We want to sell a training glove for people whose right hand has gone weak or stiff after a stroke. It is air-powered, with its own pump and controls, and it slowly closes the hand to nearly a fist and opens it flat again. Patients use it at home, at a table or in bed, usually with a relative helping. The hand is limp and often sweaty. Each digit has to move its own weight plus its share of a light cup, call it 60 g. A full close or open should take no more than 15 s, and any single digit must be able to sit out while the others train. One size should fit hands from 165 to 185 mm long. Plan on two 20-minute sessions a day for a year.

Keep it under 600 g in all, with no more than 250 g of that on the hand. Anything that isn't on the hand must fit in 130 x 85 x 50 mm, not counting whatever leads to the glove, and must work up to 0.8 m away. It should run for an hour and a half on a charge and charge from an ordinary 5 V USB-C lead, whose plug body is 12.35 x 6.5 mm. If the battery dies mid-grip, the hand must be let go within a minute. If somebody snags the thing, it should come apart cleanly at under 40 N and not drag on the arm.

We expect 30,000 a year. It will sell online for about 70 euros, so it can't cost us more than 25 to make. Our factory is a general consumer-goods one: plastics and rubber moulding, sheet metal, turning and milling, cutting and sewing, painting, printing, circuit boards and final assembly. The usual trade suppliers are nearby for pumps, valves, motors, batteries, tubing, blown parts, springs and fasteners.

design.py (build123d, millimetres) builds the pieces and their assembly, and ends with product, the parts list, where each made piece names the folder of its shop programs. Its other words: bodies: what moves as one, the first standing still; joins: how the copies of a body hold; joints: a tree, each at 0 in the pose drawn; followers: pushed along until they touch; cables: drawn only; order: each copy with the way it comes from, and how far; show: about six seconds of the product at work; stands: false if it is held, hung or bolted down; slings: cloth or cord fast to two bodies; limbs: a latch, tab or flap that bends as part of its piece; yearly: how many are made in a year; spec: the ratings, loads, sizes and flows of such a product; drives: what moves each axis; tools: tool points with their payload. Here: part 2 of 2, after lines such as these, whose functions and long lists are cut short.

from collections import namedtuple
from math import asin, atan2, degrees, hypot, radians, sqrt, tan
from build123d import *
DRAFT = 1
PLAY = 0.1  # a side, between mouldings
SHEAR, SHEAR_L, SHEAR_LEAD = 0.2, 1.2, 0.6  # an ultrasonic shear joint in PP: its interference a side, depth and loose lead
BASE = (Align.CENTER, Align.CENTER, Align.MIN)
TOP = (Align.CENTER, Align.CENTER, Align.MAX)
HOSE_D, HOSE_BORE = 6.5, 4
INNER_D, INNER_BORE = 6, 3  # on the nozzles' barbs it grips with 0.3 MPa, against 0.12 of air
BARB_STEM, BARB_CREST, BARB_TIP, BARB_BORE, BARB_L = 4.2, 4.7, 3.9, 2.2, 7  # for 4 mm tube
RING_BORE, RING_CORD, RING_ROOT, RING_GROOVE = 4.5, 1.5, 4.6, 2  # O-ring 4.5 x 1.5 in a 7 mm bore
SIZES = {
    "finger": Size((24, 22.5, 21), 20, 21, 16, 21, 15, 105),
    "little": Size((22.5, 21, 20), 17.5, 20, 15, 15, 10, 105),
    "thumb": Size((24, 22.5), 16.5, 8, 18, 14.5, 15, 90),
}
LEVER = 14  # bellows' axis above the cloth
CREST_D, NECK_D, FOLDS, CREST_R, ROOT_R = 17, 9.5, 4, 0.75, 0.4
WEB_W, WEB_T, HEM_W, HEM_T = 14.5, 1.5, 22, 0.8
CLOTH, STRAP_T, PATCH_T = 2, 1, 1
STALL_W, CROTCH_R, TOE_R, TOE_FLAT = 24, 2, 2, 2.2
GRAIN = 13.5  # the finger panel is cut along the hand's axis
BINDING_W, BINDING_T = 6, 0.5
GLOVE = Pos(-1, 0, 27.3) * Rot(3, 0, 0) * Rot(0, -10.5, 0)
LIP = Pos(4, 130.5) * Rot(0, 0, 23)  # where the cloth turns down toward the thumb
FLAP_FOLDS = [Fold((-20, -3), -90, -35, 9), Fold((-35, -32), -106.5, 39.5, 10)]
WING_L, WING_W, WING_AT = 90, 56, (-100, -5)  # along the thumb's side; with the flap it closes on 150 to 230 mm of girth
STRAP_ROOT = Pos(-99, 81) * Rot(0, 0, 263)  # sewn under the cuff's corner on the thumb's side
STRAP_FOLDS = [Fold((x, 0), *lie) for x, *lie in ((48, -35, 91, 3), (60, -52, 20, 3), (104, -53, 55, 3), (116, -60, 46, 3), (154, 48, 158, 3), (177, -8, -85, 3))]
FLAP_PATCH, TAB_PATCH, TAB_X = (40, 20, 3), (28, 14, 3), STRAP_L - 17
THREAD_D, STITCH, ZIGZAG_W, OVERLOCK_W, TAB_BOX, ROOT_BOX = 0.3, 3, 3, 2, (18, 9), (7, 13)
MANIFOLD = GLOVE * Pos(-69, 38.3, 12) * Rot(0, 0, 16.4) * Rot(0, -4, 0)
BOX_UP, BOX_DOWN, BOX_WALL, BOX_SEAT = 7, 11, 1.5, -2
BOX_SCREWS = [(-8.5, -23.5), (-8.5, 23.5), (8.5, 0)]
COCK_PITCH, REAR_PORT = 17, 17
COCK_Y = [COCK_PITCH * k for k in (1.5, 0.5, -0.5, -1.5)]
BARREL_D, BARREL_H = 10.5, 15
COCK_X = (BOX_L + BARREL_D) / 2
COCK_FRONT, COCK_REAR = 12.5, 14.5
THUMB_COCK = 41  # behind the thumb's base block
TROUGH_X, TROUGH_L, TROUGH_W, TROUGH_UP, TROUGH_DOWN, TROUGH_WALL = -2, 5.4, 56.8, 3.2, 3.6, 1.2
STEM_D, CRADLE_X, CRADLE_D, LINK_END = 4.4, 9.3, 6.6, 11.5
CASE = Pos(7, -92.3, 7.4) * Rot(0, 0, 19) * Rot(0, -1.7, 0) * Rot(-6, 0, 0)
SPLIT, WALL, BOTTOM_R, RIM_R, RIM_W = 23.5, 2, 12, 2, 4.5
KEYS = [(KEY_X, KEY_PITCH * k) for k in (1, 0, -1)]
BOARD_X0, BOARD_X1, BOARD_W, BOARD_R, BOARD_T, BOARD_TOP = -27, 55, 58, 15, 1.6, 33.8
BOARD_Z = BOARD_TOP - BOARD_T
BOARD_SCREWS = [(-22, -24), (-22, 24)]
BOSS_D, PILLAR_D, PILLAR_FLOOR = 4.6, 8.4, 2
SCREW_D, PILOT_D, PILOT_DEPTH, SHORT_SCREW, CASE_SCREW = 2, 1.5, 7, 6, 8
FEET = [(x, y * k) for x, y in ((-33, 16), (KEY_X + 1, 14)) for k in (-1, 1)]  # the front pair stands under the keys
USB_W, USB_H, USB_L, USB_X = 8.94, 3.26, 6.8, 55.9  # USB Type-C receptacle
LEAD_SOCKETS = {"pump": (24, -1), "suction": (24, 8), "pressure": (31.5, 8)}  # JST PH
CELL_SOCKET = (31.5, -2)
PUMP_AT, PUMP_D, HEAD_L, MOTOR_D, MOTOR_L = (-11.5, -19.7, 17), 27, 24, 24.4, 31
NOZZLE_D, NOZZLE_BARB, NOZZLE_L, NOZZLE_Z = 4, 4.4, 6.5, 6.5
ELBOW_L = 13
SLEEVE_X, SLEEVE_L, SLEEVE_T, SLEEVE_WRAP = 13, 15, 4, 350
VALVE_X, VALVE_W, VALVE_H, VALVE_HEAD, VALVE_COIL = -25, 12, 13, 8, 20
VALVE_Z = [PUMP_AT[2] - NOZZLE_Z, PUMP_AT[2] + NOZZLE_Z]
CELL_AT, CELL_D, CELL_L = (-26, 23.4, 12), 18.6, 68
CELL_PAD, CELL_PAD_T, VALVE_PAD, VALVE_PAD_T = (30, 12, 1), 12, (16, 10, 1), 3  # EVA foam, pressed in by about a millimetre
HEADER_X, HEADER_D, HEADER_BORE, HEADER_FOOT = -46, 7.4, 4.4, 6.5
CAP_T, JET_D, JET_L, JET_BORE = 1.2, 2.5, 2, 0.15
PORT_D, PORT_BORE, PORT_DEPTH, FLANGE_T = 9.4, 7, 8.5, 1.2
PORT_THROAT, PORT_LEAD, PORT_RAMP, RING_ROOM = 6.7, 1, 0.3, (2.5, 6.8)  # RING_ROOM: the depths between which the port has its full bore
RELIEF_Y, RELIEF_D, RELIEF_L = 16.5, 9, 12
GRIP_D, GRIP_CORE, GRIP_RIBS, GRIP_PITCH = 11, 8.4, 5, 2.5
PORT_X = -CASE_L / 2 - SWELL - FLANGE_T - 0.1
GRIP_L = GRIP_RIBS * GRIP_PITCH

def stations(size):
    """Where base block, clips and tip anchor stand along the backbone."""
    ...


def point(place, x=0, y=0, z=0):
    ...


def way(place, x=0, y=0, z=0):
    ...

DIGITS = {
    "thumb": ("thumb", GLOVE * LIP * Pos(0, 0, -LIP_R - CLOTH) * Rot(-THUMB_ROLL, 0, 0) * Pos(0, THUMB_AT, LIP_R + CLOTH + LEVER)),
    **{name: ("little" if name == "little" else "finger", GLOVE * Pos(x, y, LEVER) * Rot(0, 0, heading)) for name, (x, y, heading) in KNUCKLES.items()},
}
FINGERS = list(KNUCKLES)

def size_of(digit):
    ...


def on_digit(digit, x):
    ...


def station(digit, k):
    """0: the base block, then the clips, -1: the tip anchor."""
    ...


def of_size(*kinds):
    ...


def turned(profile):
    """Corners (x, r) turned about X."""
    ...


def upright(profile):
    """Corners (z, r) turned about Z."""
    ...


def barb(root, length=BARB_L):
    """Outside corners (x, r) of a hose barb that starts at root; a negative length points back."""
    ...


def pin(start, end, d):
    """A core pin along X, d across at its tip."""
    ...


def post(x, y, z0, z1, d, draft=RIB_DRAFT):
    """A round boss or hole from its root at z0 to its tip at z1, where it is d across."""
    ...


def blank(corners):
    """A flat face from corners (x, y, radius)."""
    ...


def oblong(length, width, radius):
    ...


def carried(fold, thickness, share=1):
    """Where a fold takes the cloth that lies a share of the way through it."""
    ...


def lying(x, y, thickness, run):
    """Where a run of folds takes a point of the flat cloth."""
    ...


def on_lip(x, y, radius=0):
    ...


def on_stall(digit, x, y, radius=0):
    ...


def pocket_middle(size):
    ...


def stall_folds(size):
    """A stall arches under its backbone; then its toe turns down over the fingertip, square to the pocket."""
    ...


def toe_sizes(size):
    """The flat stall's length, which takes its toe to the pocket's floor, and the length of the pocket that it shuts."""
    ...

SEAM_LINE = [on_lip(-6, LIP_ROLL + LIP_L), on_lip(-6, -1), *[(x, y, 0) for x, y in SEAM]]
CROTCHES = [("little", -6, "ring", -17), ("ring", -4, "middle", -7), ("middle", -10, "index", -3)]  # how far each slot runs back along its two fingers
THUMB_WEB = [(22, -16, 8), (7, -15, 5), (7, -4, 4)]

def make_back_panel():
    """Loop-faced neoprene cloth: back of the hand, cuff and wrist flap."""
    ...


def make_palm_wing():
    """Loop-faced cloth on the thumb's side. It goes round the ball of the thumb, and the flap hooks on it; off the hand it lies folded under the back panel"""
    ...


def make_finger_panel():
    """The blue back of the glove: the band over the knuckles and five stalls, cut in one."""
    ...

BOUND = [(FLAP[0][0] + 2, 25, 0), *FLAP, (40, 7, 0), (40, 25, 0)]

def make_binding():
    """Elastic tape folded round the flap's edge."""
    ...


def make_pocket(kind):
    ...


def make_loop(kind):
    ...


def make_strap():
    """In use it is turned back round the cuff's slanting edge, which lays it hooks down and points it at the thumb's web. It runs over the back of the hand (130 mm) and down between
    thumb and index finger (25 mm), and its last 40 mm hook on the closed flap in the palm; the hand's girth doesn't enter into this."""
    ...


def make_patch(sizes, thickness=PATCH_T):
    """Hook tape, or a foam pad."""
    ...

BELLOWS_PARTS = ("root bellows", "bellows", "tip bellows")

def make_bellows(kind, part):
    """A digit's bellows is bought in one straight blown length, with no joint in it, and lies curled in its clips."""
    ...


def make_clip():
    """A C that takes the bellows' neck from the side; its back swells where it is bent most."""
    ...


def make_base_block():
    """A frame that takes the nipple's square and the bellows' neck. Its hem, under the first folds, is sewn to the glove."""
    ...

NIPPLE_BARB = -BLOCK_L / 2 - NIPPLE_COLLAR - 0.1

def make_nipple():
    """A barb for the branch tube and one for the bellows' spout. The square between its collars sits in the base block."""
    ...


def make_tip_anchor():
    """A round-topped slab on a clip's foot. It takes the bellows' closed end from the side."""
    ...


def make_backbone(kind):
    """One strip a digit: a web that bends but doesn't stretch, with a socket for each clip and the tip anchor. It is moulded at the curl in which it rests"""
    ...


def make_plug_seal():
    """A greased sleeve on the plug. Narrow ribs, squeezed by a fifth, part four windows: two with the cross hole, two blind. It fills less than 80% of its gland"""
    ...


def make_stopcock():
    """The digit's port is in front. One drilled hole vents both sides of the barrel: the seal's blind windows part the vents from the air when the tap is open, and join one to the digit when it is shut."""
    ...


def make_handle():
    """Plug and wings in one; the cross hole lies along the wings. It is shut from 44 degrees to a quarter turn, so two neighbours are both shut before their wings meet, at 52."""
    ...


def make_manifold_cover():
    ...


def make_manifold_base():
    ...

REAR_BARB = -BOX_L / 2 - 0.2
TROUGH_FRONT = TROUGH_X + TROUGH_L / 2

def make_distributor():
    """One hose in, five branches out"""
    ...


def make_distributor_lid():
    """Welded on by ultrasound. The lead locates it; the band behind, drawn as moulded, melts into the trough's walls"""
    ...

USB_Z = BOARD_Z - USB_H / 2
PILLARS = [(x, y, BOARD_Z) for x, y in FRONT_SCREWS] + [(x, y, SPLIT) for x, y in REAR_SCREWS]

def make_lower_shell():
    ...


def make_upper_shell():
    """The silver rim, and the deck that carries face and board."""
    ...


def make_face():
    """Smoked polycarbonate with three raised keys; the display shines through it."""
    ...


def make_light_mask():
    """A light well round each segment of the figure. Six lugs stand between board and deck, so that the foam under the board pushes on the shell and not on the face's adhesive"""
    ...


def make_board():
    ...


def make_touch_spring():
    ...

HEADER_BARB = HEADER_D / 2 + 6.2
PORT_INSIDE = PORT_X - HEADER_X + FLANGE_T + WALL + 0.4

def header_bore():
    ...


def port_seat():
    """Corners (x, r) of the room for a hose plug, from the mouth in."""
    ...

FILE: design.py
def make_air_port():
    """The hose's socket on a header that joins both valves and the relief valve. Origin: where their axes cross.
    The plug's O-rings snap through a throat into their bore, and the plug is guided before and behind them"""
    mouth, inside, drop = PORT_X - HEADER_X, PORT_INSIDE, VALVE_Z[0] - SPLIT
    stub = turned([(0, 0), (0, NOZZLE_D / 2 + 0.1), (HEADER_BARB - 3, NOZZLE_D / 2), (HEADER_BARB - 2.8, NOZZLE_BARB / 2), (HEADER_BARB - 2, NOZZLE_BARB / 2), (HEADER_BARB, NOZZLE_D / 2 - 0.2), (HEADER_BARB, 0)])
    spigot = turned([(0, 0), (0, NOZZLE_BARB / 2 + 0.1), (HEADER_BARB - 2, NOZZLE_BARB / 2), (HEADER_BARB, NOZZLE_D / 2 - 0.2), (HEADER_BARB, 0)])  # no barb: the relief valve traps its tube
    stubs = [Pos(), Pos(0, 0, drop), Rot(0, 0, 90)]
    seat = port_seat()
    with BuildPart() as port:
        add(turned([(mouth, 0), (mouth, GRIP_D / 2), (mouth + FLANGE_T, GRIP_D / 2), (mouth + FLANGE_T, PORT_D / 2), (inside, PORT_D / 2), (inside, GRIP_D / 2), (inside + FLANGE_T, GRIP_D / 2),
                    (inside + FLANGE_T, PORT_D / 2), (mouth + PORT_DEPTH + 0.5, PORT_D / 2), (-1, HEADER_D / 2 - 0.4), (-1, 0)]))
        with Locations((0, 0, HEADER_FOOT - SPLIT)):
            header = Cylinder(HEADER_D / 2, SPLIT - HEADER_FOOT + 4.4, align=BASE, mode=Mode.PRIVATE)
        add(header.fillet(1.4, header.edges().group_by(Axis.Z)[-1]))
        add([place * shape for place, shape in zip(stubs, (stub, stub, spigot))])
        add([place * pin(HEADER_BARB, 0, 1.9) for place in stubs], mode=Mode.SUBTRACT)
        add(header_bore(), mode=Mode.SUBTRACT)
        add([turned([(mouth + x, r) for x, r in seat]), pin(mouth, 0, 2.6)], mode=Mode.SUBTRACT)
    return port.part


def jet_body():
    """A waist keys it in the plastic."""
    rim, waist = JET_D / 2, JET_D / 2 - 0.3
    return upright([(0, 0), (0, rim), (-JET_L / 3, rim), (-JET_L / 2, waist), (-JET_L * 2 / 3, rim), (-JET_L, rim), (-JET_L, 0)])


def make_header_cap():
    """Shuts the hole that the header's core leaves, by a shear joint drawn as moulded, and is moulded round the bleed jet"""
    top = SHEAR_L + SHEAR_LEAD
    with BuildPart() as cap:
        add([post(0, 0, 0, -CAP_T, HEADER_D - 0.1, DRAFT), post(0, 0, 0, SHEAR_L, HEADER_BORE + 2 * SHEAR, DRAFT), post(0, 0, 0, top, HEADER_BORE - PLAY, DRAFT)])
        with Locations((0, 0, top)):
            add(jet_body(), mode=Mode.SUBTRACT)
            Hole(JET_D / 4)
    return cap.part


def elbow(d, length=ELBOW_L):
    with BuildPart() as bend:
        Sphere(d / 2, rotation=(0, 0, 45))
        for turn in ((0, 90, 0), (-90, 0, 0)):
            Cylinder(d / 2, length, rotation=turn, align=BASE)
    return bend.part


def make_pump_elbow():
    """Moulded to its corner, since a tube would kink between pump and valve"""
    outside, bore = elbow(INNER_D), elbow(INNER_BORE)
    with BuildPart() as tube:
        add(outside)
        add(bore, mode=Mode.SUBTRACT)
    return tube.part


RING_X = (3.1, 6)


def make_hose_plug():
    """The ribbed plug on each end of the hose. Two greased O-rings, squeezed by a fifth, seal it in the port, and the outer one catches behind the throat: it goes in and out with 12 to 28 N, against 4 N of air."""
    land, root, end = PORT_THROAT / 2 - PLAY, RING_ROOT / 2, PORT_DEPTH - 0.4
    grooves = [(x + RING_GROOVE / 2 * side, r) for x in RING_X[::-1] for side, r in ((1, land), (1, root), (-1, root), (-1, land))]
    ribs = [(-GRIP_PITCH * k - dx, d / 2) for k in range(GRIP_RIBS) for dx, d in ((0, GRIP_CORE), (1.1, GRIP_CORE), (1.35, GRIP_D), (2.25, GRIP_D))]
    with BuildPart() as hose_plug:
        add(turned([(end, 0), (end, land - 0.3), (end - 0.3, land), *grooves, (0, land), *ribs, (-GRIP_L, GRIP_CORE / 2), *barb(-GRIP_L, -BARB_L), (-GRIP_L - BARB_L, 0)]))
        add([pin(end, -GRIP_L / 2, BARB_BORE - 0.2), pin(-GRIP_L - BARB_L, -GRIP_L / 2, BARB_BORE - 0.2)], mode=Mode.SUBTRACT)
    return hose_plug.part


SOCKET_BARB = PORT_DEPTH + 1.2


def make_hose_socket():
    """The air port's seat again, on the glove's tail of hose, so that the hose parts there too. Origin: the middle of its mouth"""
    with BuildPart() as coupling:
        add(turned([(0, 0), (0, GRIP_D / 2), (FLANGE_T, GRIP_D / 2), (FLANGE_T, PORT_D / 2), (SOCKET_BARB, PORT_D / 2), *barb(SOCKET_BARB), (SOCKET_BARB + BARB_L, 0)]))
        add([turned(port_seat()), pin(SOCKET_BARB + BARB_L, PORT_DEPTH - 1, BARB_BORE)], mode=Mode.SUBTRACT)
    return coupling.part


def make_pump_sleeve():
    """Self-adhesive foam round the motor, squeezed by a quarter between saddles and board"""
    with BuildPart() as sleeve:
        with BuildSketch(Plane.XZ):
            with Locations((SLEEVE_L / 2, -(MOTOR_D + SLEEVE_T) / 2)):
                Rectangle(SLEEVE_L, SLEEVE_T)
        revolve(axis=Axis.X, revolution_arc=SLEEVE_WRAP)
    return sleeve.part


# ---------------------------------------------------------------- bought


def nozzle(root, length=NOZZLE_L):
    """A barbed nozzle; a negative length points back."""
    tip, back = root + length, -1 if length > 0 else 1
    return turned([(root, 1), (root, NOZZLE_D / 2), (tip + 3 * back, NOZZLE_D / 2), (tip + 3 * back, NOZZLE_BARB / 2), (tip + 2 * back, NOZZLE_BARB / 2), (tip, NOZZLE_D / 2 - 0.4), (tip, 1)])


def make_pump_head():
    """Cover, valve plate, three-cup diaphragm and crank case of a 370 pump. The lower nozzle draws, the upper one blows."""
    radius = PUMP_D / 2
    with BuildPart() as head:
        add(turned([(0, 0), (0, radius - 0.6), (0.6, radius), *[(x + dx, radius - dip) for x in (4, 7.5, 12) for dx, dip in ((0, 0), (0.2, 0.3), (0.4, 0))], (HEAD_L, radius), (HEAD_L, 0)]))
        with Locations([(0, 0, NOZZLE_Z * k) for k in (1, -1)]):
            add(nozzle(0, -NOZZLE_L))
        with Locations(Plane.YZ):
            with PolarLocations(radius - 2.6, 3):
                Cylinder(1.7, 1, align=TOP)
    return head.part


MOTOR_TAGS = [(HEAD_L + MOTOR_L + 1.5, 0, 8 * k) for k in (1, -1)]


def make_pump_motor():
    end = HEAD_L + MOTOR_L
    with BuildPart() as motor:
        add(turned([(HEAD_L, 0), (HEAD_L, MOTOR_D / 2), (end - 0.8, MOTOR_D / 2), (end, MOTOR_D / 2 - 0.8), (end, 3.2), (end + 1.8, 3), (end + 1.8, 0)]))
        with Locations(MOTOR_TAGS):
            Box(3, 2, 0.4)
    return motor.part


VALVE_TAGS = [(VALVE_HEAD / 2 + VALVE_COIL + 1.5, 4 * k, 3.5) for k in (1, -1)]


def make_valve():
    """A 3/2 solenoid valve: the pump at the side, the hose in front, the room's air behind."""
    front = VALVE_HEAD / 2
    with BuildPart() as valve:
        Box(VALVE_HEAD, VALVE_W, VALVE_W)
        with Locations((front + VALVE_COIL / 2, 0)):
            Box(VALVE_COIL, VALVE_W, VALVE_H)
            Box(VALVE_COIL - 2.4, VALVE_W, VALVE_H - 2, mode=Mode.SUBTRACT)
            Cylinder(VALVE_H / 2 - 1.3, VALVE_COIL, rotation=(0, 90, 0))
        add([nozzle(-front, -6), Rot(0, 0, -90) * nozzle(VALVE_W / 2, 6), nozzle(front + VALVE_COIL, 4)])
        with Locations(VALVE_TAGS):
            Box(3, 0.4, 1.6)
    return valve.part


def make_relief_valve():
    with BuildPart() as valve:
        add(turned([(0, 0), (0, RELIEF_D / 2), (RELIEF_L - 4, RELIEF_D / 2), (RELIEF_L - 4, RELIEF_D / 2 - 1), (RELIEF_L, RELIEF_D / 2 - 1), (RELIEF_L, 1), (RELIEF_L - 3, 1), (RELIEF_L - 3, 0)]))
        add(nozzle(0, -6))
    return valve.part


def make_bleed_jet():
    with BuildPart() as jet:
        add(jet_body())
        Hole(JET_BORE / 2)
    return jet.part


def make_cell():
    with BuildPart() as cell:
        add(turned([(0, 0), (0, CELL_D / 2), (CELL_L, CELL_D / 2), (CELL_L, 0)]))
        fillet(cell.edges().filter_by(GeomType.CIRCLE), 0.8)
    return cell.part


def make_usb_socket():
    with BuildPart() as usb:
        with BuildSketch(Plane.YZ):
            RectangleRounded(USB_W, USB_H, 1.4)
        extrude(amount=-USB_L)
        with BuildSketch(Plane.YZ):
            SlotOverall(8.34, 2.56)
            Rectangle(6.7, 0.7, mode=Mode.SUBTRACT)
        extrude(amount=-6.2, mode=Mode.SUBTRACT)
    return usb.part


PH_PITCH, PH_W, PH_H, PH_GRIP = 2, 4.5, 6, 0.05


def ph_body(poles, grip=0):
    """What a JST PH plug fills of its socket, with its key."""
    with BuildPart() as body:
        with BuildSketch(Plane.XY.offset(-1.5)):
            Rectangle(PH_W - 1.2, PH_PITCH * poles + 0.8 + grip)
            with Locations((PH_W / 2 - 0.5, 0)):
                Rectangle(1, 1)
        extrude(amount=1.5 - PH_H)
    return body.part


def make_lead_socket(poles):
    room = ph_body(poles)
    with BuildPart() as housing:
        Box(PH_W, PH_PITCH * poles + 1.9, PH_H, align=TOP)
        add(room, mode=Mode.SUBTRACT)
    return housing.part


def make_lead_plug(poles):
    body = ph_body(poles, PH_GRIP)
    with BuildPart() as housing:
        add(body)
        with Locations((0, 0, -PH_H)):
            Box(PH_W, PH_PITCH * poles + 1.8, 1.6, align=TOP)
    return housing.part


def make_screw(d, length):
    """Thread-forming pan head screw."""
    with BuildPart() as screw:
        add(Rot(0, -90, 0) * turned([(-length, 0), (-length, 0.1 * d), (0.8 * d - length, d / 2), (0, d / 2), (0, 0.95 * d), (0.48 * d, 0.95 * d), (0.83 * d, 0.62 * d), (0.83 * d, 0)]))
        with Locations((0, 0, 0.83 * d)):
            Box(d, 0.22 * d, 0.45 * d, align=TOP, mode=Mode.SUBTRACT)
            Box(0.22 * d, d, 0.45 * d, align=TOP, mode=Mode.SUBTRACT)
    return screw.part


def make_foot():
    with BuildPart() as foot:
        Cone(4.2, 5, 3, align=TOP)
    return foot.part


def make_o_ring():
    with BuildPart() as ring:
        Torus((RING_BORE + RING_CORD) / 2, RING_CORD / 2)
    return ring.part


def in_arcs(curve, spans):
    """A curve as pairs of tangent arcs."""
    arcs = []
    for k in range(spans):
        (a, out), (b, into) = ((curve @ (n / spans), curve % (n / spans)) for n in (k, k + 1))
        chord, lean = b - a, 2 * (1 - out.dot(into))
        reach = (sqrt(chord.dot(out + into) ** 2 + lean * chord.length ** 2) - chord.dot(out + into)) / lean
        middle = (a + b + (out - into) * reach) / 2
        arcs += [Edge.make_tangent_arc(a, out, middle), Edge.make_tangent_arc(middle, b - into * reach - middle, b)]
    return Wire(arcs)


def make_tube(start, end, through=(), d=HOSE_D, bore=HOSE_BORE, grip=BARB_L, swell=0.4):
    """A tube from the root of one barb to the root of another; each place has x along its barb. It swells over both."""
    ends = [Vector(point(place, grip)) for place in (start, end)]
    ways = [Vector(way(start, 1)), -Vector(way(end, 1))]
    cuff = turned([(0, bore / 2), (0, d / 2 + swell / 2), (2, d / 2 + swell), (grip - 2, d / 2 + swell), (grip, d / 2), (grip, bore / 2)])
    straight = (ends[1] - ends[0]).normalized().dot(ways[0]) > 1 - 1e-9
    path = Edge.make_line(*ends) if straight else in_arcs(Edge.make_spline([ends[0], *map(Vector, through), ends[1]], ways, scale=False), len(through) + 1)
    with BuildPart() as tube:
        with BuildSketch(Plane(ends[0], z_dir=ways[0])):
            Circle(d / 2)
            Circle(bore / 2, mode=Mode.SUBTRACT)
        sweep(path=path)
        add([start * cuff, end * cuff])
    return tube.part


# ---------------------------------------------------------------- places

BACKWARD = Rot(0, 0, 180)
UNDERSIDE = GLOVE * Pos(0, 0, -CLOTH)
FLAP_END = UNDERSIDE * carried(FLAP_FOLDS[0], CLOTH) * carried(FLAP_FOLDS[1], CLOTH)
STRAP_AT = UNDERSIDE * STRAP_ROOT * Pos(0, 0, -STRAP_T)
TAB = STRAP_AT * lying(TAB_X, 0, STRAP_T, STRAP_FOLDS)
COCKS = {"thumb": station("thumb", 0) * Pos(-THUMB_COCK, 0, -2.5) * Rot(15, -1, 0), **{finger: MANIFOLD * Pos(COCK_X, y) for finger, y in zip(FINGERS, COCK_Y)}}
HOSE_PLUG = CASE * Pos(PORT_X, 0, SPLIT)
GLOVE_PLUG = Pos(-135, 10.5, 7.6) * Rot(0, 0, 7) * Rot(0, -8, 0)  # behind the cuff, x toward the glove
ON_FLOOR = HOSE_D / 2
HOSE_WAY = [(-86.5, -127, 18), (-91, -141, 10), (-84, -158, 4.2), (-61, -172.5, ON_FLOOR), (-34, -178.5, ON_FLOOR), (-4, -173.5, ON_FLOOR), (17.5, -158, ON_FLOOR), (32, -141, ON_FLOOR), (50, -111.5, ON_FLOOR), (53, -83, ON_FLOOR),
            (36, -46, ON_FLOOR), (17, -6, ON_FLOOR), (-20, 32, ON_FLOOR), (-70, 55, ON_FLOOR), (-112, 63, ON_FLOOR), (-150, 73, ON_FLOOR), (-183, 96, ON_FLOOR), (-218, 119, ON_FLOOR), (-258, 121, ON_FLOOR),
            (-284, 90, ON_FLOOR), (-285, 46, ON_FLOOR), (-262, 13, ON_FLOOR), (-225, 3, ON_FLOOR), (-186, 5, ON_FLOOR)]
THUMB_WAY = [(-118, 53, 17), (-125.5, 77, 12.5), (-118, 96, 10)]
HEADER = Pos(HEADER_X, 0, SPLIT)


def make_branch_tube(digit):
    return make_tube(COCKS[digit] * Pos(BARREL_D / 2 + 0.3), station(digit, 0) * Pos(NIPPLE_BARB) * BACKWARD, grip=5.6)


def make_link_tube():
    return make_tube(Pos(TROUGH_FRONT + 0.2), Pos(LINK_END) * BACKWARD, grip=5, swell=0.2)


def make_thumb_tube():
    return make_tube(MANIFOLD * Pos(REAR_BARB, REAR_PORT) * BACKWARD, COCKS["thumb"] * Pos(-BARREL_D / 2 - 0.3) * BACKWARD, THUMB_WAY, grip=COCK_REAR - BARREL_D / 2)


def make_hose():
    return make_tube(HOSE_PLUG * Pos(-GRIP_L) * BACKWARD, GLOVE_PLUG * Pos(-GRIP_L) * BACKWARD, HOSE_WAY)


def make_hose_tail():
    return make_tube(GLOVE_PLUG * Pos(SOCKET_BARB), MANIFOLD * Pos(REAR_BARB, -REAR_PORT) * BACKWARD)


def inner_tube(start, end):
    return make_tube(start, end, d=INNER_D, bore=INNER_BORE, grip=5, swell=0)


def make_valve_tube():
    return inner_tube(Pos(HEADER_X + HEADER_D / 2 + 0.5), Pos(VALVE_X - VALVE_HEAD / 2 - 0.3) * BACKWARD)


def make_relief_tube():
    return inner_tube(Pos(HEADER_X, PORT_D / 2 + 0.3) * Rot(0, 0, 90), Pos(HEADER_X, RELIEF_Y - 0.3) * Rot(0, 0, -90))


def sling_place(digit, x):
    return on_digit(digit, x) * Pos(0, 0, -LEVER - CLOTH - size_of(digit).deep)


def screwed(places, z):
    return [Pos(x, y, z) * Rot(180, 0, 0) for x, y in places]


if __name__ == "__main__":
    clip, block, nipple, anchor, stopcock, handle = make_clip(), make_base_block(), make_nipple(), make_tip_anchor(), make_stopcock(), make_handle()
    backbone, pocket, loop = ({kind: make(kind) for kind in SIZES} for make in (make_backbone, make_pocket, make_loop))
    root_bellows, bellows, tip_bellows = ({kind: make_bellows(kind, part) for kind in SIZES} for part in range(3))
    valve, spring, foot, pump_elbow, valve_tube = make_valve(), make_touch_spring(), make_foot(), make_pump_elbow(), make_valve_tube()
    lead_socket, lead_plug, o_ring, seal, link_tube = make_lead_socket(2), make_lead_plug(2), make_o_ring(), make_plug_seal(), make_link_tube()
    small_screw, case_screw = make_screw(SCREW_D, SHORT_SCREW), make_screw(SCREW_D, CASE_SCREW)
    long_ones, hose_plug = of_size("finger"), make_hose_plug()
    assembly = Compound(children=[
        UNDERSIDE * make_back_panel(),  # Back panel-1
        UNDERSIDE * Rot(0, 0, GRAIN) * make_finger_panel(),  # Finger panel-1
        UNDERSIDE * make_binding(),  # Binding-1
        UNDERSIDE * LIP * Pos(*WING_AT, -CLOTH) * make_palm_wing(),  # Palm wing-1
        STRAP_AT * make_strap(),  # Strap-1
        FLAP_END * Pos(-41, -63, -PATCH_T) * Rot(0, 0, 17) * make_patch(FLAP_PATCH),  # Flap hook patch-1
        TAB * Pos(0, 0, STRAP_T) * make_patch(TAB_PATCH),  # Strap hook patch-1
        *[sling_place(d, pocket_middle(SIZES["finger"])) * pocket["finger"] for d in long_ones],  # Finger pocket
        sling_place("little", pocket_middle(SIZES["little"])) * pocket["little"],  # Little pocket-1
        sling_place("thumb", pocket_middle(SIZES["thumb"])) * pocket["thumb"],  # Thumb pocket-1
        *[sling_place(d, SIZES["finger"].loop) * loop["finger"] for d in long_ones],  # Finger loop
        sling_place("little", SIZES["little"].loop) * loop["little"],  # Little loop-1
        sling_place("thumb", SIZES["thumb"].loop) * loop["thumb"],  # Thumb loop-1
        *[on_digit(d, 0) * backbone["finger"] for d in long_ones],  # Finger backbone
        on_digit("little", 0) * backbone["little"],  # Little backbone-1
        on_digit("thumb", 0) * backbone["thumb"],  # Thumb backbone-1
        *[on_digit(d, 0) * root_bellows["finger"] for d in long_ones],  # Finger root bellows
        on_digit("little", 0) * root_bellows["little"],  # Little root bellows-1
        on_digit("thumb", 0) * root_bellows["thumb"],  # Thumb root bellows-1
        *[on_digit(d, 0) * bellows["finger"] for d in long_ones],  # Finger bellows
        on_digit("little", 0) * bellows["little"],  # Little bellows-1
        on_digit("thumb", 0) * bellows["thumb"],  # Thumb bellows-1
        *[on_digit(d, 0) * tip_bellows["finger"] for d in long_ones],  # Finger tip bellows
        on_digit("little", 0) * tip_bellows["little"],  # Little tip bellows-1
        on_digit("thumb", 0) * tip_bellows["thumb"],  # Thumb tip bellows-1
        *[on_digit(d, x) * clip for d in DIGITS for x in stations(size_of(d))[1:-1]],  # Clip
        *[station(d, -1) * anchor for d in DIGITS],  # Tip anchor
        *[station(d, 0) * block for d in DIGITS],  # Base block
        *[station(d, 0) * nipple for d in DIGITS],  # Nipple
        *[COCKS[d] * stopcock for d in DIGITS],  # Stopcock
        *[COCKS[d] * handle for d in DIGITS],  # Handle
        *[COCKS[d] * seal for d in DIGITS],  # Plug seal
        *[MANIFOLD * Pos(0, y) * link_tube for y in COCK_Y],  # Link tube
        MANIFOLD * make_manifold_base(),  # Manifold base-1
        MANIFOLD * make_manifold_cover(),  # Manifold cover-1
        MANIFOLD * make_distributor(),  # Distributor-1
        MANIFOLD * Pos(TROUGH_X, 0, TROUGH_UP) * make_distributor_lid(),  # Distributor lid-1
        *[MANIFOLD * place * small_screw for place in screwed(BOX_SCREWS, BOX_SEAT - 1.5)],  # Manifold screw
        make_branch_tube("thumb"),  # Thumb branch-1
        make_branch_tube("index"),  # Index branch-1
        make_branch_tube("middle"),  # Middle branch-1
        make_branch_tube("ring"),  # Ring branch-1
        make_branch_tube("little"),  # Little branch-1
        make_thumb_tube(),  # Thumb tube-1
        make_hose(),  # Hose-1
        make_hose_tail(),  # Hose tail-1
        GLOVE_PLUG * make_hose_socket(),  # Hose socket-1
        *[place * hose_plug for place in (HOSE_PLUG, GLOVE_PLUG)],  # Hose plug
        *[place * Pos(x) * Rot(0, 90, 0) * o_ring for place in (HOSE_PLUG, GLOVE_PLUG) for x in RING_X],  # O-ring
        CASE * make_lower_shell(),  # Lower shell-1
        CASE * make_upper_shell(),  # Upper shell-1
        CASE * make_face(),  # Face-1
        CASE * Pos(0, 0, BOARD_TOP) * make_light_mask(),  # Light mask-1
        CASE * Pos(0, 0, BOARD_Z) * make_board(),  # Board-1
        *[CASE * Pos(x, y, BOARD_TOP) * spring for x, y in KEYS],  # Touch spring
        CASE * Pos(USB_X, 0, USB_Z) * make_usb_socket(),  # USB socket-1
        *[CASE * Pos(x, y, BOARD_Z) * lead_socket for x, y in LEAD_SOCKETS.values()],  # Lead socket
        *[CASE * Pos(x, y, BOARD_Z) * lead_plug for x, y in LEAD_SOCKETS.values()],  # Lead plug
        CASE * Pos(*CELL_SOCKET, BOARD_Z) * make_lead_socket(3),  # Cell socket-1
        CASE * Pos(*CELL_SOCKET, BOARD_Z) * make_lead_plug(3),  # Cell plug-1
        CASE * Pos(*CELL_AT) * make_cell(),  # Cell-1
        CASE * Pos(CELL_AT[0] + CELL_L / 2, BOARD_W / 2 - 0.5, BOARD_Z - CELL_PAD[1] / 2) * Rot(90, 0, 0) * make_patch(CELL_PAD, CELL_PAD_T),  # Cell pad-1
        CASE * Pos(VALVE_X + (VALVE_HEAD + VALVE_COIL) / 2, 0, BOARD_Z - VALVE_PAD_T) * make_patch(VALVE_PAD, VALVE_PAD_T),  # Valve pad-1
        CASE * Pos(*PUMP_AT) * make_pump_head(),  # Pump head-1
        CASE * Pos(*PUMP_AT) * make_pump_motor(),  # Pump motor-1
        CASE * Pos(SLEEVE_X, *PUMP_AT[1:]) * make_pump_sleeve(),  # Pump sleeve-1
        CASE * Pos(VALVE_X, 0, VALVE_Z[0]) * valve,  # Suction valve-1
        CASE * Pos(VALVE_X, 0, VALVE_Z[1]) * valve,  # Pressure valve-1
        CASE * HEADER * Pos(0, RELIEF_Y) * Rot(0, 0, 90) * make_relief_valve(),  # Relief valve-1
        CASE * HEADER * make_air_port(),  # Air port-1
        CASE * Pos(HEADER_X, 0, HEADER_FOOT) * make_header_cap(),  # Header cap-1
        CASE * Pos(HEADER_X, 0, HEADER_FOOT + SHEAR_L + SHEAR_LEAD) * make_bleed_jet(),  # Bleed jet-1
        *[CASE * Pos(VALVE_X, PUMP_AT[1], z) * pump_elbow for z in VALVE_Z],  # Pump elbow
        *[CASE * Pos(0, 0, z) * valve_tube for z in VALVE_Z],  # Valve tube
        CASE * Pos(0, 0, SPLIT) * make_relief_tube(),  # Relief tube-1
        *[CASE * place * small_screw for place in screwed(BOARD_SCREWS, BOARD_Z)],  # Board screw
        *[CASE * place * case_screw for x, y, top in PILLARS for place in screwed([(x, y)], top - PILLAR_FLOOR)],  # Case screw
        *[CASE * Pos(x, y) * foot for x, y in FEET],  # Foot
    ])


# ---------------------------------------------------------------- product

def copy(piece, digit):
    """The name of a digit's copy of a piece that comes in the digit's size."""
    kind = DIGITS[digit][0]
    return f"{kind.title()} {piece}-{of_size(kind).index(digit) + 1}"


def numbered(piece, first, last=None):
    return [f"{piece}-{n}" for n in range(first, (last or first) + 1)]


def put(copies, place, x=0, y=0, z=0, travel=30):
    return {"put": copies if isinstance(copies, list) else [copies], "from": way(place, x, y, z), "travel": travel}


def pushed_on(tube):
    """A soft tube is bent by hand and pushed on its two barbs; "threaded" stands for that"""
    return {"put": [tube], "in_place": "threaded"}


def on_cloth(digit, x, y, z=CLOTH):
    """A point of a digit's flat stall, as it lies."""
    return point(on_digit(digit, 0) * Pos(0, 0, -LEVER - CLOTH) * lying(x, y, CLOTH, stall_folds(size_of(digit))), z=z)


def stall_box(digit):
    """What of the finger panel lies beyond a digit's hinge, in the panel's coordinates."""
    size, panel = size_of(digit), Plane(UNDERSIDE * Rot(0, 0, GRAIN))
    root, end = size.pitch / 2, toe_sizes(size)[0]
    edge = [panel.to_local_coords(Vector(on_cloth(digit, end * k / 80, STALL_W / 2 * side, z))) for k in range(81) for side in (1, -1) for z in (0, CLOTH)]
    cut = panel.to_local_coords(Vector(on_cloth(digit, root, 0))).X
    low, high = ([bound(values) + room for values in zip(*(corner for corner in edge if corner.X > cut))] for bound, room in ((min, -0.3), (max, 0.3)))
    return [[cut, *low[1:]], high]


FIXED = "glove and controller"
bodies, joins, joints, limbs, followers, slings, drives, tools, flows = {FIXED: ["Back panel-1"]}, [], [], [], [], [], [], [], []
sewing, closing, actuators, piping, plugs, clips = [], [], [], [], {}, 0

for n, digit in enumerate(DIGITS, 1):
    size, link, stall = size_of(digit), f"{digit} link", f"{digit} stall"
    posts = [*numbered("Clip", clips + 1, clips + len(size.spans) + 2), f"Tip anchor-{n}"]
    clips += len(posts) - 1
    tube = [copy(part, digit) for part in BELLOWS_PARTS]
    strip, ring, tip = (copy(piece, digit) for piece in ("backbone", "loop", "pocket"))
    branch, nipple_n, block_n, handle_n, seal_n, cock_n = f"{digit.title()} branch-1", f"Nipple-{n}", f"Base block-{n}", f"Handle-{n}", f"Plug seal-{n}", f"Stopcock-{n}"
    joins += [*([name, strip, "snap"] for name in posts), *([tube[0], name, "snap"] for name in (block_n, *posts[:-3])), *([tube[1], name, "snap"] for name in posts[-4:-2]), *([tube[2], name, "snap"] for name in posts[-3:]),
              [nipple_n, tube[0], "press"], [nipple_n, block_n, "snap"], [handle_n, cock_n, "snap"], [seal_n, handle_n, "press"], [branch, nipple_n, "press"], [branch, cock_n, "press"],
              [block_n, "Back panel-1", "sew"], [strip, "Finger panel-1", "sew"], [ring, stall, "sew"], [tip, stall, "sew"]]
    # A digit is one soft axis, which bends all along its backbone: a fist is 36 degrees in each of a finger's five spans, and 29 in each of the thumb's four.
    hinge, rest = on_digit(digit, size.pitch / 2) * Pos(0, 0, WEB_T / 2 - LEVER), round(size.curl * (0.5 + 3) / 2)
    swing = {"at": point(hinge), "axis": way(hinge, y=1), "range": [-size.extension - rest, size.flexion - rest], "lifted": True}
    bodies[link] = [*posts[-3:], strip, *tube[1:]]
    joints.append({"name": digit, "type": "hinge", "on": FIXED, "moves": link, "flexes": strip, **swing})
    # The stall bends as part of the finger panel, and goes with the backbone that is sewn to it.
    limbs.append({"name": stall, "of": "Finger panel-1", "box": stall_box(digit), "with": [ring, tip], **swing})
    followers.append({"joint": stall, "between": [stall, posts[-1]], "toward": -1})
    slings.append([tube[1], FIXED, link])
    # 100 kPa on 12.5 mm of effective diameter, 13.25 mm above the backbone, give 0.16 N m at rest. At a fist the folds' own spring leaves 0.08 of it, and their walls are strained by 13%.
    # Vacuum holds the digit straight with 0.08 N m. One pump and one pressure move all digits whose stopcock is open.
    drives.append({"joint": digit, "by": [tube[0], strip], "rated": 0.15, "peak": 0.17, "speed": 40})
    # The bare backbone is sewn by its hems to the flat cloth; only then are loop and pocket closed under it, and the clips pushed in.
    sewing.append(put(strip, on_digit(digit, size.pitch), z=1))
    closing += [put(ring, on_digit(digit, size.loop), z=-1), put(tip, on_digit(digit, pocket_middle(size)), x=1, travel=40)]
    bodies[f"{digit} handle"] = [handle_n, seal_n]
    plugs[digit] = [{"group": f"{digit} plug", "steps": [{"put": [handle_n]}, put(seal_n, COCKS[digit], z=-1)]}, put(f"@{digit} plug", COCKS[digit], z=1)]
    joints.append({"name": f"{digit} stopcock", "type": "hinge", "on": FIXED, "moves": f"{digit} handle", "at": point(COCKS[digit]), "axis": way(COCKS[digit], z=1), "holds_by": [seal_n, cock_n]})
    tools.append({"on": posts[-1], "at": point(station(digit, -1), z=-LEVER - size.deep / 2), "payload_kg": 0.06})
    flows.append({"of": "air", "bar": 1.1, "in": point(CASE * HEADER, z=-6), "out": point(station(digit, -1), x=-2), "open": {f"{digit} stopcock": 0}, "shut": {f"{digit} stopcock": 90}, "bore": 1.5})
    actuators += [
        put(block_n, station(digit, 0), z=1), *(put(name, station(digit, k), z=1) for k, name in enumerate(posts, 1)),
        {"group": f"{digit} air tube", "steps": [{"put": tube}, put(nipple_n, station(digit, 0), x=-1)]},
        {"put": [f"@{digit} air tube"], "path": [way(station(digit, 0), y=-CREST_D), way(station(digit, 0), z=40)]}]
    piping.append(pushed_on(branch))

# Pump, valves and cell are not fastened: ribs locate them, and foam under the board holds them down.
joins += [
    ["Finger panel-1", "Back panel-1", "sew"], ["Binding-1", "Back panel-1", "sew"], ["Palm wing-1", "Back panel-1", "sew"], ["Strap-1", "Back panel-1", "sew"], ["Flap hook patch-1", "Back panel-1", "sew"], ["Strap hook patch-1", "Strap-1", "sew"],
    ["Distributor lid-1", "Distributor-1", "weld"], *([f"Link tube-{k}", other, "press"] for k in (1, 2, 3, 4) for other in ("Distributor-1", f"Stopcock-{k + 1}")),
    ["Thumb tube-1", "Distributor-1", "press"], ["Thumb tube-1", "Stopcock-1", "press"], ["Hose tail-1", "Distributor-1", "press"], ["Hose tail-1", "Hose socket-1", "press"],
    ["Hose-1", "Hose plug-1", "press"], ["Hose-1", "Hose plug-2", "press"],
    *([name, other, "press"] for name in numbered("O-ring", 1, 2) for other in ("Hose plug-1", "Air port-1")),
    *([name, other, "press"] for name in numbered("O-ring", 3, 4) for other in ("Hose plug-2", "Hose socket-1")),
    ["Face-1", "Upper shell-1", "glue"], ["Header cap-1", "Air port-1", "weld"], ["Header cap-1", "Bleed jet-1", "overmould"], ["Pump sleeve-1", "Pump motor-1", "glue"], ["Cell pad-1", "Board-1", "glue"], ["Valve pad-1", "Board-1", "glue"],
    ["Relief tube-1", "Air port-1", "press"], ["Relief tube-1", "Relief valve-1", "press"],
    *(join for k, valve_name in enumerate(("Suction valve-1", "Pressure valve-1"), 1) for join in (
        [f"Pump elbow-{k}", "Pump head-1", "press"], [f"Pump elbow-{k}", valve_name, "press"], [f"Valve tube-{k}", valve_name, "press"], [f"Valve tube-{k}", "Air port-1", "press"])),
    *([name, "Board-1", "solder"] for name in (*numbered("Touch spring", 1, 3), *numbered("Lead socket", 1, 3), "Cell socket-1", "USB socket-1")),
    *([f"Lead plug-{k}", f"Lead socket-{k}", "press"] for k in (1, 2, 3)), ["Cell plug-1", "Cell socket-1", "press"],
    *([name, "Lower shell-1", "glue"] for name in numbered("Foot", 1, 4)),
]

order = [
    {"put": ["Back panel-1"]}, put("Finger panel-1", GLOVE, x=1),
    {"put": ["Binding-1"], "in_place": "wound"},  # folded round the edge as it is sewn
    put("Flap hook patch-1", FLAP_END, z=-1), *sewing, *closing, put("Palm wing-1", GLOVE, z=-1),
    put("Strap hook patch-1", GLOVE, z=1), {"put": ["Strap-1"], "in_place": "wound"},  # the patch is sewn to the strap first; the strap is led round the cuff's edge
    *actuators,
    {"group": "manifold", "steps": [
        {"put": ["Distributor-1"]}, put("Distributor lid-1", MANIFOLD, z=1), put(numbered("Link tube", 1, 4), MANIFOLD, x=1), put(numbered("Stopcock", 2, 5), MANIFOLD, x=1),
        put("Manifold base-1", MANIFOLD, z=-1), put("Manifold cover-1", MANIFOLD, z=1), put(numbered("Manifold screw", 1, 3), MANIFOLD, z=-1), *(step for finger in FINGERS for step in plugs[finger])]},
    put("@manifold", MANIFOLD, z=1, travel=40),
    {"group": "thumb stopcock", "steps": [{"put": ["Stopcock-1"]}, *plugs["thumb"]]}, put("@thumb stopcock", COCKS["thumb"], z=1),
    *piping, pushed_on("Thumb tube-1"),
    {"group": "controller", "steps": [
        {"put": ["Lower shell-1"]}, put(numbered("Foot", 1, 4), CASE, z=-1), put("Cell-1", CASE, z=1, travel=40),
        {"group": "air unit", "steps": [
            {"put": ["Pump head-1", "Pump motor-1"]}, put("Pump sleeve-1", CASE, x=1, travel=40), put(numbered("Pump elbow", 1, 2), CASE, x=-1), put("Suction valve-1", CASE, y=1), put("Pressure valve-1", CASE, y=1),
            put(numbered("Valve tube", 1, 2), CASE, x=-1),
            {"group": "header", "steps": [{"put": ["Bleed jet-1"]}, put("Header cap-1", CASE, z=-1), put("Air port-1", CASE, z=1), put("Relief tube-1", CASE, y=1), put("Relief valve-1", CASE, y=1)]},
            put("@header", CASE, x=-1)]},
        put("@air unit", CASE, z=1, travel=40),
        {"group": "top", "steps": [
            {"put": ["Board-1"]}, put(numbered("Touch spring", 1, 3), CASE, z=1), put([*numbered("Lead socket", 1, 3), "Cell socket-1", "USB socket-1"], CASE, z=-1), put("Light mask-1", CASE, z=1),
            put("Upper shell-1", CASE, z=1), put(numbered("Board screw", 1, 2), CASE, z=-1), put("Face-1", CASE, z=1), put(["Cell pad-1", "Valve pad-1"], CASE, z=-1),
            put([*numbered("Lead plug", 1, 3), "Cell plug-1"], CASE, z=-1)]},  # on their leads, with the top held open
        put("@top", CASE, z=1, travel=40), put(numbered("Case screw", 1, 4), CASE, z=-1, travel=50)]},
    put("@controller", CASE, z=1, travel=60),
    {"group": "hose plug", "steps": [{"put": ["Hose plug-1"]}, {"put": numbered("O-ring", 1, 2), "in_place": "opened"}]}, put("@hose plug", CASE, x=-1),
    {"group": "breakaway", "steps": [
        {"put": ["Hose socket-1"]},
        {"group": "glove plug", "steps": [{"put": ["Hose plug-2"]}, {"put": numbered("O-ring", 3, 4), "in_place": "opened"}]}, put("@glove plug", GLOVE_PLUG, x=-1)]},
    put("@breakaway", GLOVE_PLUG, z=1), pushed_on("Hose tail-1"), pushed_on("Hose-1"),
]


def lead(socket_at, pole, colour, *way_points):
    """One wire from a pole of a plug under the board to a terminal."""
    start = (socket_at[0], socket_at[1] + PH_PITCH * pole, BOARD_Z - PH_H - 1.6)
    stops = [(start, (0, 0, -1)), *way_points]
    return {"d": 1, "finish": f"{colour} plastic", "through": [[FIXED, point(CASE, *at), way(CASE, *heading)] for at, heading in stops]}


def service_loop(x, y, side):
    """A bight in the well between pump and cell: 40 mm of slack, so that the top opens far enough to reach the plugs."""
    return [((x - 6 * side, y, 17.5), (side, 0, 0)), ((x, y, 11.5), (0, 0, -1)), ((x - 6 * side, y, 5.5), (-side, 0, 0))]


def cell_loop(z):
    """The same slack in the cell's lead, in a bight over the cell."""
    return [((34, 16.5, z), (-1, 0.2, 0)), ((25.5, 22, z), (0, 1, 0)), ((34, 27.5, z), (1, 0, 0))]


def shifted(at, by):
    return tuple(a + b for a, b in zip(at, by))


# Supply: USB 5 V, 0.25 A, to the charger. Cell 3.7 V through its protection board and a 2 A resettable fuse to everything else, 1.2 A in use.
# Pump motor, 0.6 A: switch Q1, pulsed for strength; socket J3, two wires.
# Suction valve, 0.25 A: switch Q2; socket J4, two wires. Pressure valve, 0.25 A: switch Q3; socket J5, two wires.
# Cell: socket BT1, two wires and its thermistor's. Keys: three springs on the controller's touch inputs. Display: seven outputs.
# Both valves on: the pump fills the hose and the hand closes. Both off: it empties the hose and the hand opens. A stroke moves 0.14 L of air, in 3 to 11 s.
# The power key, or a flat cell, stops the pump, holds both valves on for 2 s and drops them: vacuum, then pressure, passes off through the pump's check valves.
# With no power at all the bleed jet, which passes 0.17 L/min under vacuum and twice that under pressure, levels either in half a minute. A shut stopcock opens its digit to the room.
cables = [
    lead(LEAD_SOCKETS["pump"], 0.5, "red", *service_loop(11, -0.4, -1), ((37, -0.4, 5.5), (1, 0, 0)), ((42, -9, 5.5), (0.2, -1, 0)), ((46.5, -17.5, 6.5), (1, -0.6, 0.5)), ((50.5, -19.7, 15), (0, 0, 1)),
         ((49.5, -19.7, 22.5), (-0.6, 0, 1)), (shifted(PUMP_AT, MOTOR_TAGS[0]), (-1, 0, 0))),
    lead(LEAD_SOCKETS["pump"], -0.5, "black", *service_loop(11, -2, -1), ((35.5, -2, 5.5), (1, 0, 0)), ((40.3, -9, 5.3), (0.1, -1, 0)), ((42, -15.5, 3.6), (0.6, -1, 0)), ((45.3, -19.7, 5), (0.1, -0.4, 1)),
         (shifted(PUMP_AT, MOTOR_TAGS[1]), (0, 0, 1))),
    *(lead(LEAD_SOCKETS["suction"], pole, colour, *service_loop(39, 5 + 1.4 * pole, 1), ((14, 5 + 1.4 * pole, 7), (-1, 0, 0.3)), (shifted((VALVE_X, 0, VALVE_Z[0]), tag), (-1, 0, 0)))
      for pole, tag, colour in ((0.5, VALVE_TAGS[0], "red"), (-0.5, VALVE_TAGS[1], "black"))),
    *(lead(LEAD_SOCKETS["pressure"], pole, colour, *service_loop(43, 9.5 + 1.4 * pole, 1), ((20, 9.5 + 1.4 * pole, 9), (-1, 0, 0.7)), ((8, 5 + 6 * pole, 24), (-0.8, -0.6, 1)), (shifted((VALVE_X, 0, VALVE_Z[1]), tag), (-1, 0, 0)))
      for pole, tag, colour in ((0.5, VALVE_TAGS[0], "red"), (-0.5, VALVE_TAGS[1], "black"))),
    *(lead(CELL_SOCKET, pole, colour, ((36.5, 2 * pole - 1, 20), (1, 0.5, 0)), ((41 - 1.3 * pole, 8, 23 + 1.3 * pole), (0, 1, 0.3)), *cell_loop(26 + 1.3 * pole),
           ((48.5 - 1.3 * pole, 23.4 + 2 * pole, 17.5), (0, 0, -1)), (shifted(CELL_AT, (CELL_L, 2 * pole, 0)), (-1, 0, 0)))
      for pole, colour in ((-1, "red"), (0, "black"), (1, "white"))),
]


def through(corners):
    return Wire.make_polygon([(x, y, 0) for x, y, *_ in corners], close=False)


def zigzag(line, width):
    """The points (x, y) at which a needle swings to and fro along a line."""
    count = round(line.length / STITCH)
    return [tuple(line @ (k / count) + (line % (k / count)).cross(Vector(0, 0, width / 2)) * (-1) ** k)[:2] for k in range(count + 1)]


def thread(colour, stops):
    """A seam's thread through (body, point) stops."""
    at = [Vector(place) for _, place in stops]
    return {"d": THREAD_D, "finish": f"{colour} fabric", "through": [[body, place, list(at[min(k + 1, len(at) - 1)] - at[max(k - 1, 0)])] for k, (body, place) in enumerate(stops)]}


def overlock(digit):
    """The stitch along a stall's edges and across its tip."""
    size, half = size_of(digit), STALL_W / 2
    end = stall_folds(size)[1].at[0]
    edge = zigzag(through([(0, -half), (end, -half), (end, half), (0, half)]), OVERLOCK_W)
    return thread(BLUE_THREAD, [(f"{digit} link" if x > size.pitch / 2 else FIXED, on_cloth(digit, x, y, CLOTH + THREAD_D / 2)) for x, y in edge])


def flat_seam(corners, width):
    return thread(BLUE_THREAD, [(FIXED, point(GLOVE, x, y, THREAD_D / 2)) for x, y in zigzag(through(corners), width)])


def box_seam(place, sizes):
    line = blank(oblong(*sizes, 1.5)).outer_wire()
    return thread(STRAP_THREAD, [(FIXED, point(place, *(line @ (k % 24 / 24)))) for k in range(25)])


# The seams' threads: a zigzag across the knuckles and along the binding, an overlock round the stalls and the webs between them, and a box at each end of the strap.
BLUE_THREAD, BLACK_THREAD, STRAP_THREAD = "#6f8cf0", "#4a4a52", "#1c3fa8"
binding_seam = Wire([edge for edge in blank(BOUND).outer_wire().offset_2d(OVERLOCK_W - BINDING_W).edges() if edge.center().Y < 0])
web_seam = (STALL_W - OVERLOCK_W) / 2
cables += [
    flat_seam(SEAM_LINE[1:], ZIGZAG_W),
    thread(BLACK_THREAD, [(FIXED, point(UNDERSIDE * lying(x, y, CLOTH, FLAP_FOLDS), z=CLOTH + BINDING_T + THREAD_D / 2)) for x, y in zigzag(binding_seam, OVERLOCK_W) if y < -1]),
    *(overlock(digit) for digit in DIGITS),
    *(flat_seam([on_stall(near, 0, web_seam), on_stall(near, near_x - 1, web_seam), on_stall(far, far_x - 1, -web_seam), on_stall(far, 0, -web_seam)], OVERLOCK_W) for near, near_x, far, far_x in CROTCHES),
    flat_seam([on_stall("index", -2, web_seam), *(on_lip(x - 1, y - 1.5) for x, y, _ in THUMB_WEB)], OVERLOCK_W),
    box_seam(TAB * Pos(-3, 0, -THREAD_D / 2), TAB_BOX), box_seam(GLOVE * STRAP_ROOT * Pos(5.5, 0, THREAD_D / 2), ROOT_BOX),
]

BLUE, BLACK, BACKBONE, SATIN = "#2545c8 fabric", "#15151a fabric", "#1f78dc plastic", "#202024 plastic"


def made(name, material, finish, **more):
    return {name: {"folder": name.lower().replace(" ", "_"), "material": material, "finish": finish, **more}}


pieces = {}
for names, material, finish in (
    (("Back panel", "Palm wing", "Flap hook patch", "Strap hook patch"), "fabric", BLACK),
    (("Finger panel", *(f"{kind.title()} {piece}" for kind in SIZES for piece in ("pocket", "loop"))), "fabric", BLUE),
    (("Strap",), "fabric", "#2f6fe0 fabric"),
    ([f"{kind.title()} backbone" for kind in SIZES], "TPU", BACKBONE),  # Shore 90 A
    (("Clip", "Tip anchor"), "PA6", "#2a2b30 plastic"),
    (("Base block",), "PP", "#2a2b30 plastic"),
    (("Plug seal", "Pump elbow"), "silicone", "#d8d8d2 rubber"),  # Shore 50 A
    (("Distributor", "Distributor lid", "Air port", "Hose socket", "Header cap", "Nipple"), "PP", SATIN),
    (("Stopcock", "Hose plug"), "acetal (POM)", SATIN),
    (("Handle",), "acetal (POM)", "white plastic"),
    (("Manifold base", "Manifold cover", "Light mask"), "ABS", "#101012 plastic"),
    (("Upper shell", "Lower shell"), "ABS", "#c4c6cf paint"),
    (("Face",), "PC", "#14151c plastic"),
    (("Board",), "FR4", "green"),
    (("Touch spring",), "spring steel", "nickel"),
    (("Pump sleeve", "Cell pad", "Valve pad"), "foam", "dark grey foam"),
):
    for name in names:
        pieces |= made(name, material, finish, **({"flexible": True} if material == "TPU" else {}))
pieces["Strap"]["inside"] = BLACK  # its lining
PVC_TUBE = {"bought": "soft PVC tube 6.5 x 4", "material": "TPE", "finish": "#1b1b1e rubber", "tube": HOSE_D}
SILICONE_TUBE = {"bought": f"silicone tube {INNER_D} x {INNER_BORE}", "material": "silicone", "finish": "#e6e6e0 rubber", "tube": INNER_D}
PUMP = {"bought": "370 diaphragm air and vacuum pump with motor, 3.7 V 2.2 W, 3 L/min, +120 / -60 kPa, barbed nozzles"}
pieces |= {
    **{name: PVC_TUBE for name in ("Hose", "Hose tail", "Thumb tube", "Link tube", *(f"{digit.title()} branch" for digit in DIGITS))},
    **{name: SILICONE_TUBE for name in ("Valve tube", "Relief tube")},
    **{f"{kind.title()} {part}": {"bought": f"rehabilitation glove bellows, {kind} size, blown in one length of TPU Shore 85 A, {CREST_D} x {NECK_D}, {len(size.spans) + 3} groups of {FOLDS} folds, one end closed, +120 / -70 kPa",
                                  "material": "TPU", "finish": "#141416 plastic", "flexible": True} for kind, size in SIZES.items() for part in BELLOWS_PARTS},
    "Binding": {"bought": "fold-over elastic binding tape 15 mm", "material": "fabric", "finish": "#2b2b30 fabric"},
    "Pump head": {**PUMP, "material": "acetal (POM)", "finish": "#ece6d2 plastic", "grams": 16},
    "Pump motor": {**PUMP, "material": "steel DC01", "finish": "zinc steel", "grams": 52},
    "Suction valve": {"bought": "3/2 miniature solenoid air valve, normally open, -70 to 150 kPa, 3.7 V 0.9 W", "finish": "zinc steel", "grams": 16},
    "Pressure valve": {"bought": "3/2 miniature solenoid air valve, normally closed, -70 to 150 kPa, 3.7 V 0.9 W", "finish": "zinc steel", "grams": 16},
    "Relief valve": {"bought": "spring relief valve 110 kPa, 4 mm barb", "material": "acetal (POM)", "finish": "white plastic", "grams": 2},
    "Bleed jet": {"bought": f"orifice insert {JET_D} x {JET_L}, bore {JET_BORE}", "material": "brass C360", "finish": "brass"},
    "Cell": {"bought": "Li-ion pack 18650 3.7 V 2200 mAh with protection board and NTC thermistor", "finish": "#2f8fd0 plastic", "grams": 47},
    "USB socket": {"bought": "USB Type-C receptacle, 6 pins, 5 V", "finish": "nickel", "grams": 0.7},
    "Lead socket": {"bought": "JST PH header B2B-PH-K", "material": "PA6", "finish": "white plastic"},
    "Cell socket": {"bought": "JST PH header B3B-PH-K", "material": "PA6", "finish": "white plastic"},
    "Lead plug": {"bought": "JST PH plug PHR-2", "material": "PA6", "finish": "#ece6d2 plastic"},
    "Cell plug": {"bought": "JST PH plug PHR-3", "material": "PA6", "finish": "#ece6d2 plastic"},
    **{name: {"bought": f"TAPPING {SCREW_D}x{length}"} for name, length in (("Manifold screw", SHORT_SCREW), ("Board screw", SHORT_SCREW), ("Case screw", CASE_SCREW))},
    "O-ring": {"bought": f"ORING {RING_BORE}x{RING_CORD}"},
    "Foot": {"bought": "FOOT 10x3"},
}


def pose(fingers, thumb, digits=DIGITS):
    return {digit: thumb if digit == "thumb" else fingers for digit in digits}


product = {
    "name": "Pneumatic hand rehabilitation glove with pump controller",
    "yearly": 30000,
    "pieces": pieces,
    "bodies": bodies,
    "joins": joins,
    "joints": joints,
    "limbs": limbs,
    "followers": followers,
    "slings": slings,
    "drives": drives,
    "tools": tools,
    "cables": cables,
    "order": order,
    "show": [
        {"move": pose(-28, -16), "seconds": 1},
        {"move": pose(50, 30), "seconds": 1.8},
        {"move": pose(-26, -14), "seconds": 1.5},
        {"move": {"index stopcock": 90}, "seconds": 0.6},
        {"move": pose(50, 30, [digit for digit in DIGITS if digit != "index"]), "seconds": 1.5},
    ],
    "stands": False,  # it is worn on the hand
    "spec": {"grams": 500, "volts": 3.7, "watts": 4.5, "run_hours": 1.5, "flows": flows, "loads": [{"in": name, "bar": 1.2} for name in ("Air port-1", "Distributor-1", "Stopcock-1")]},
}
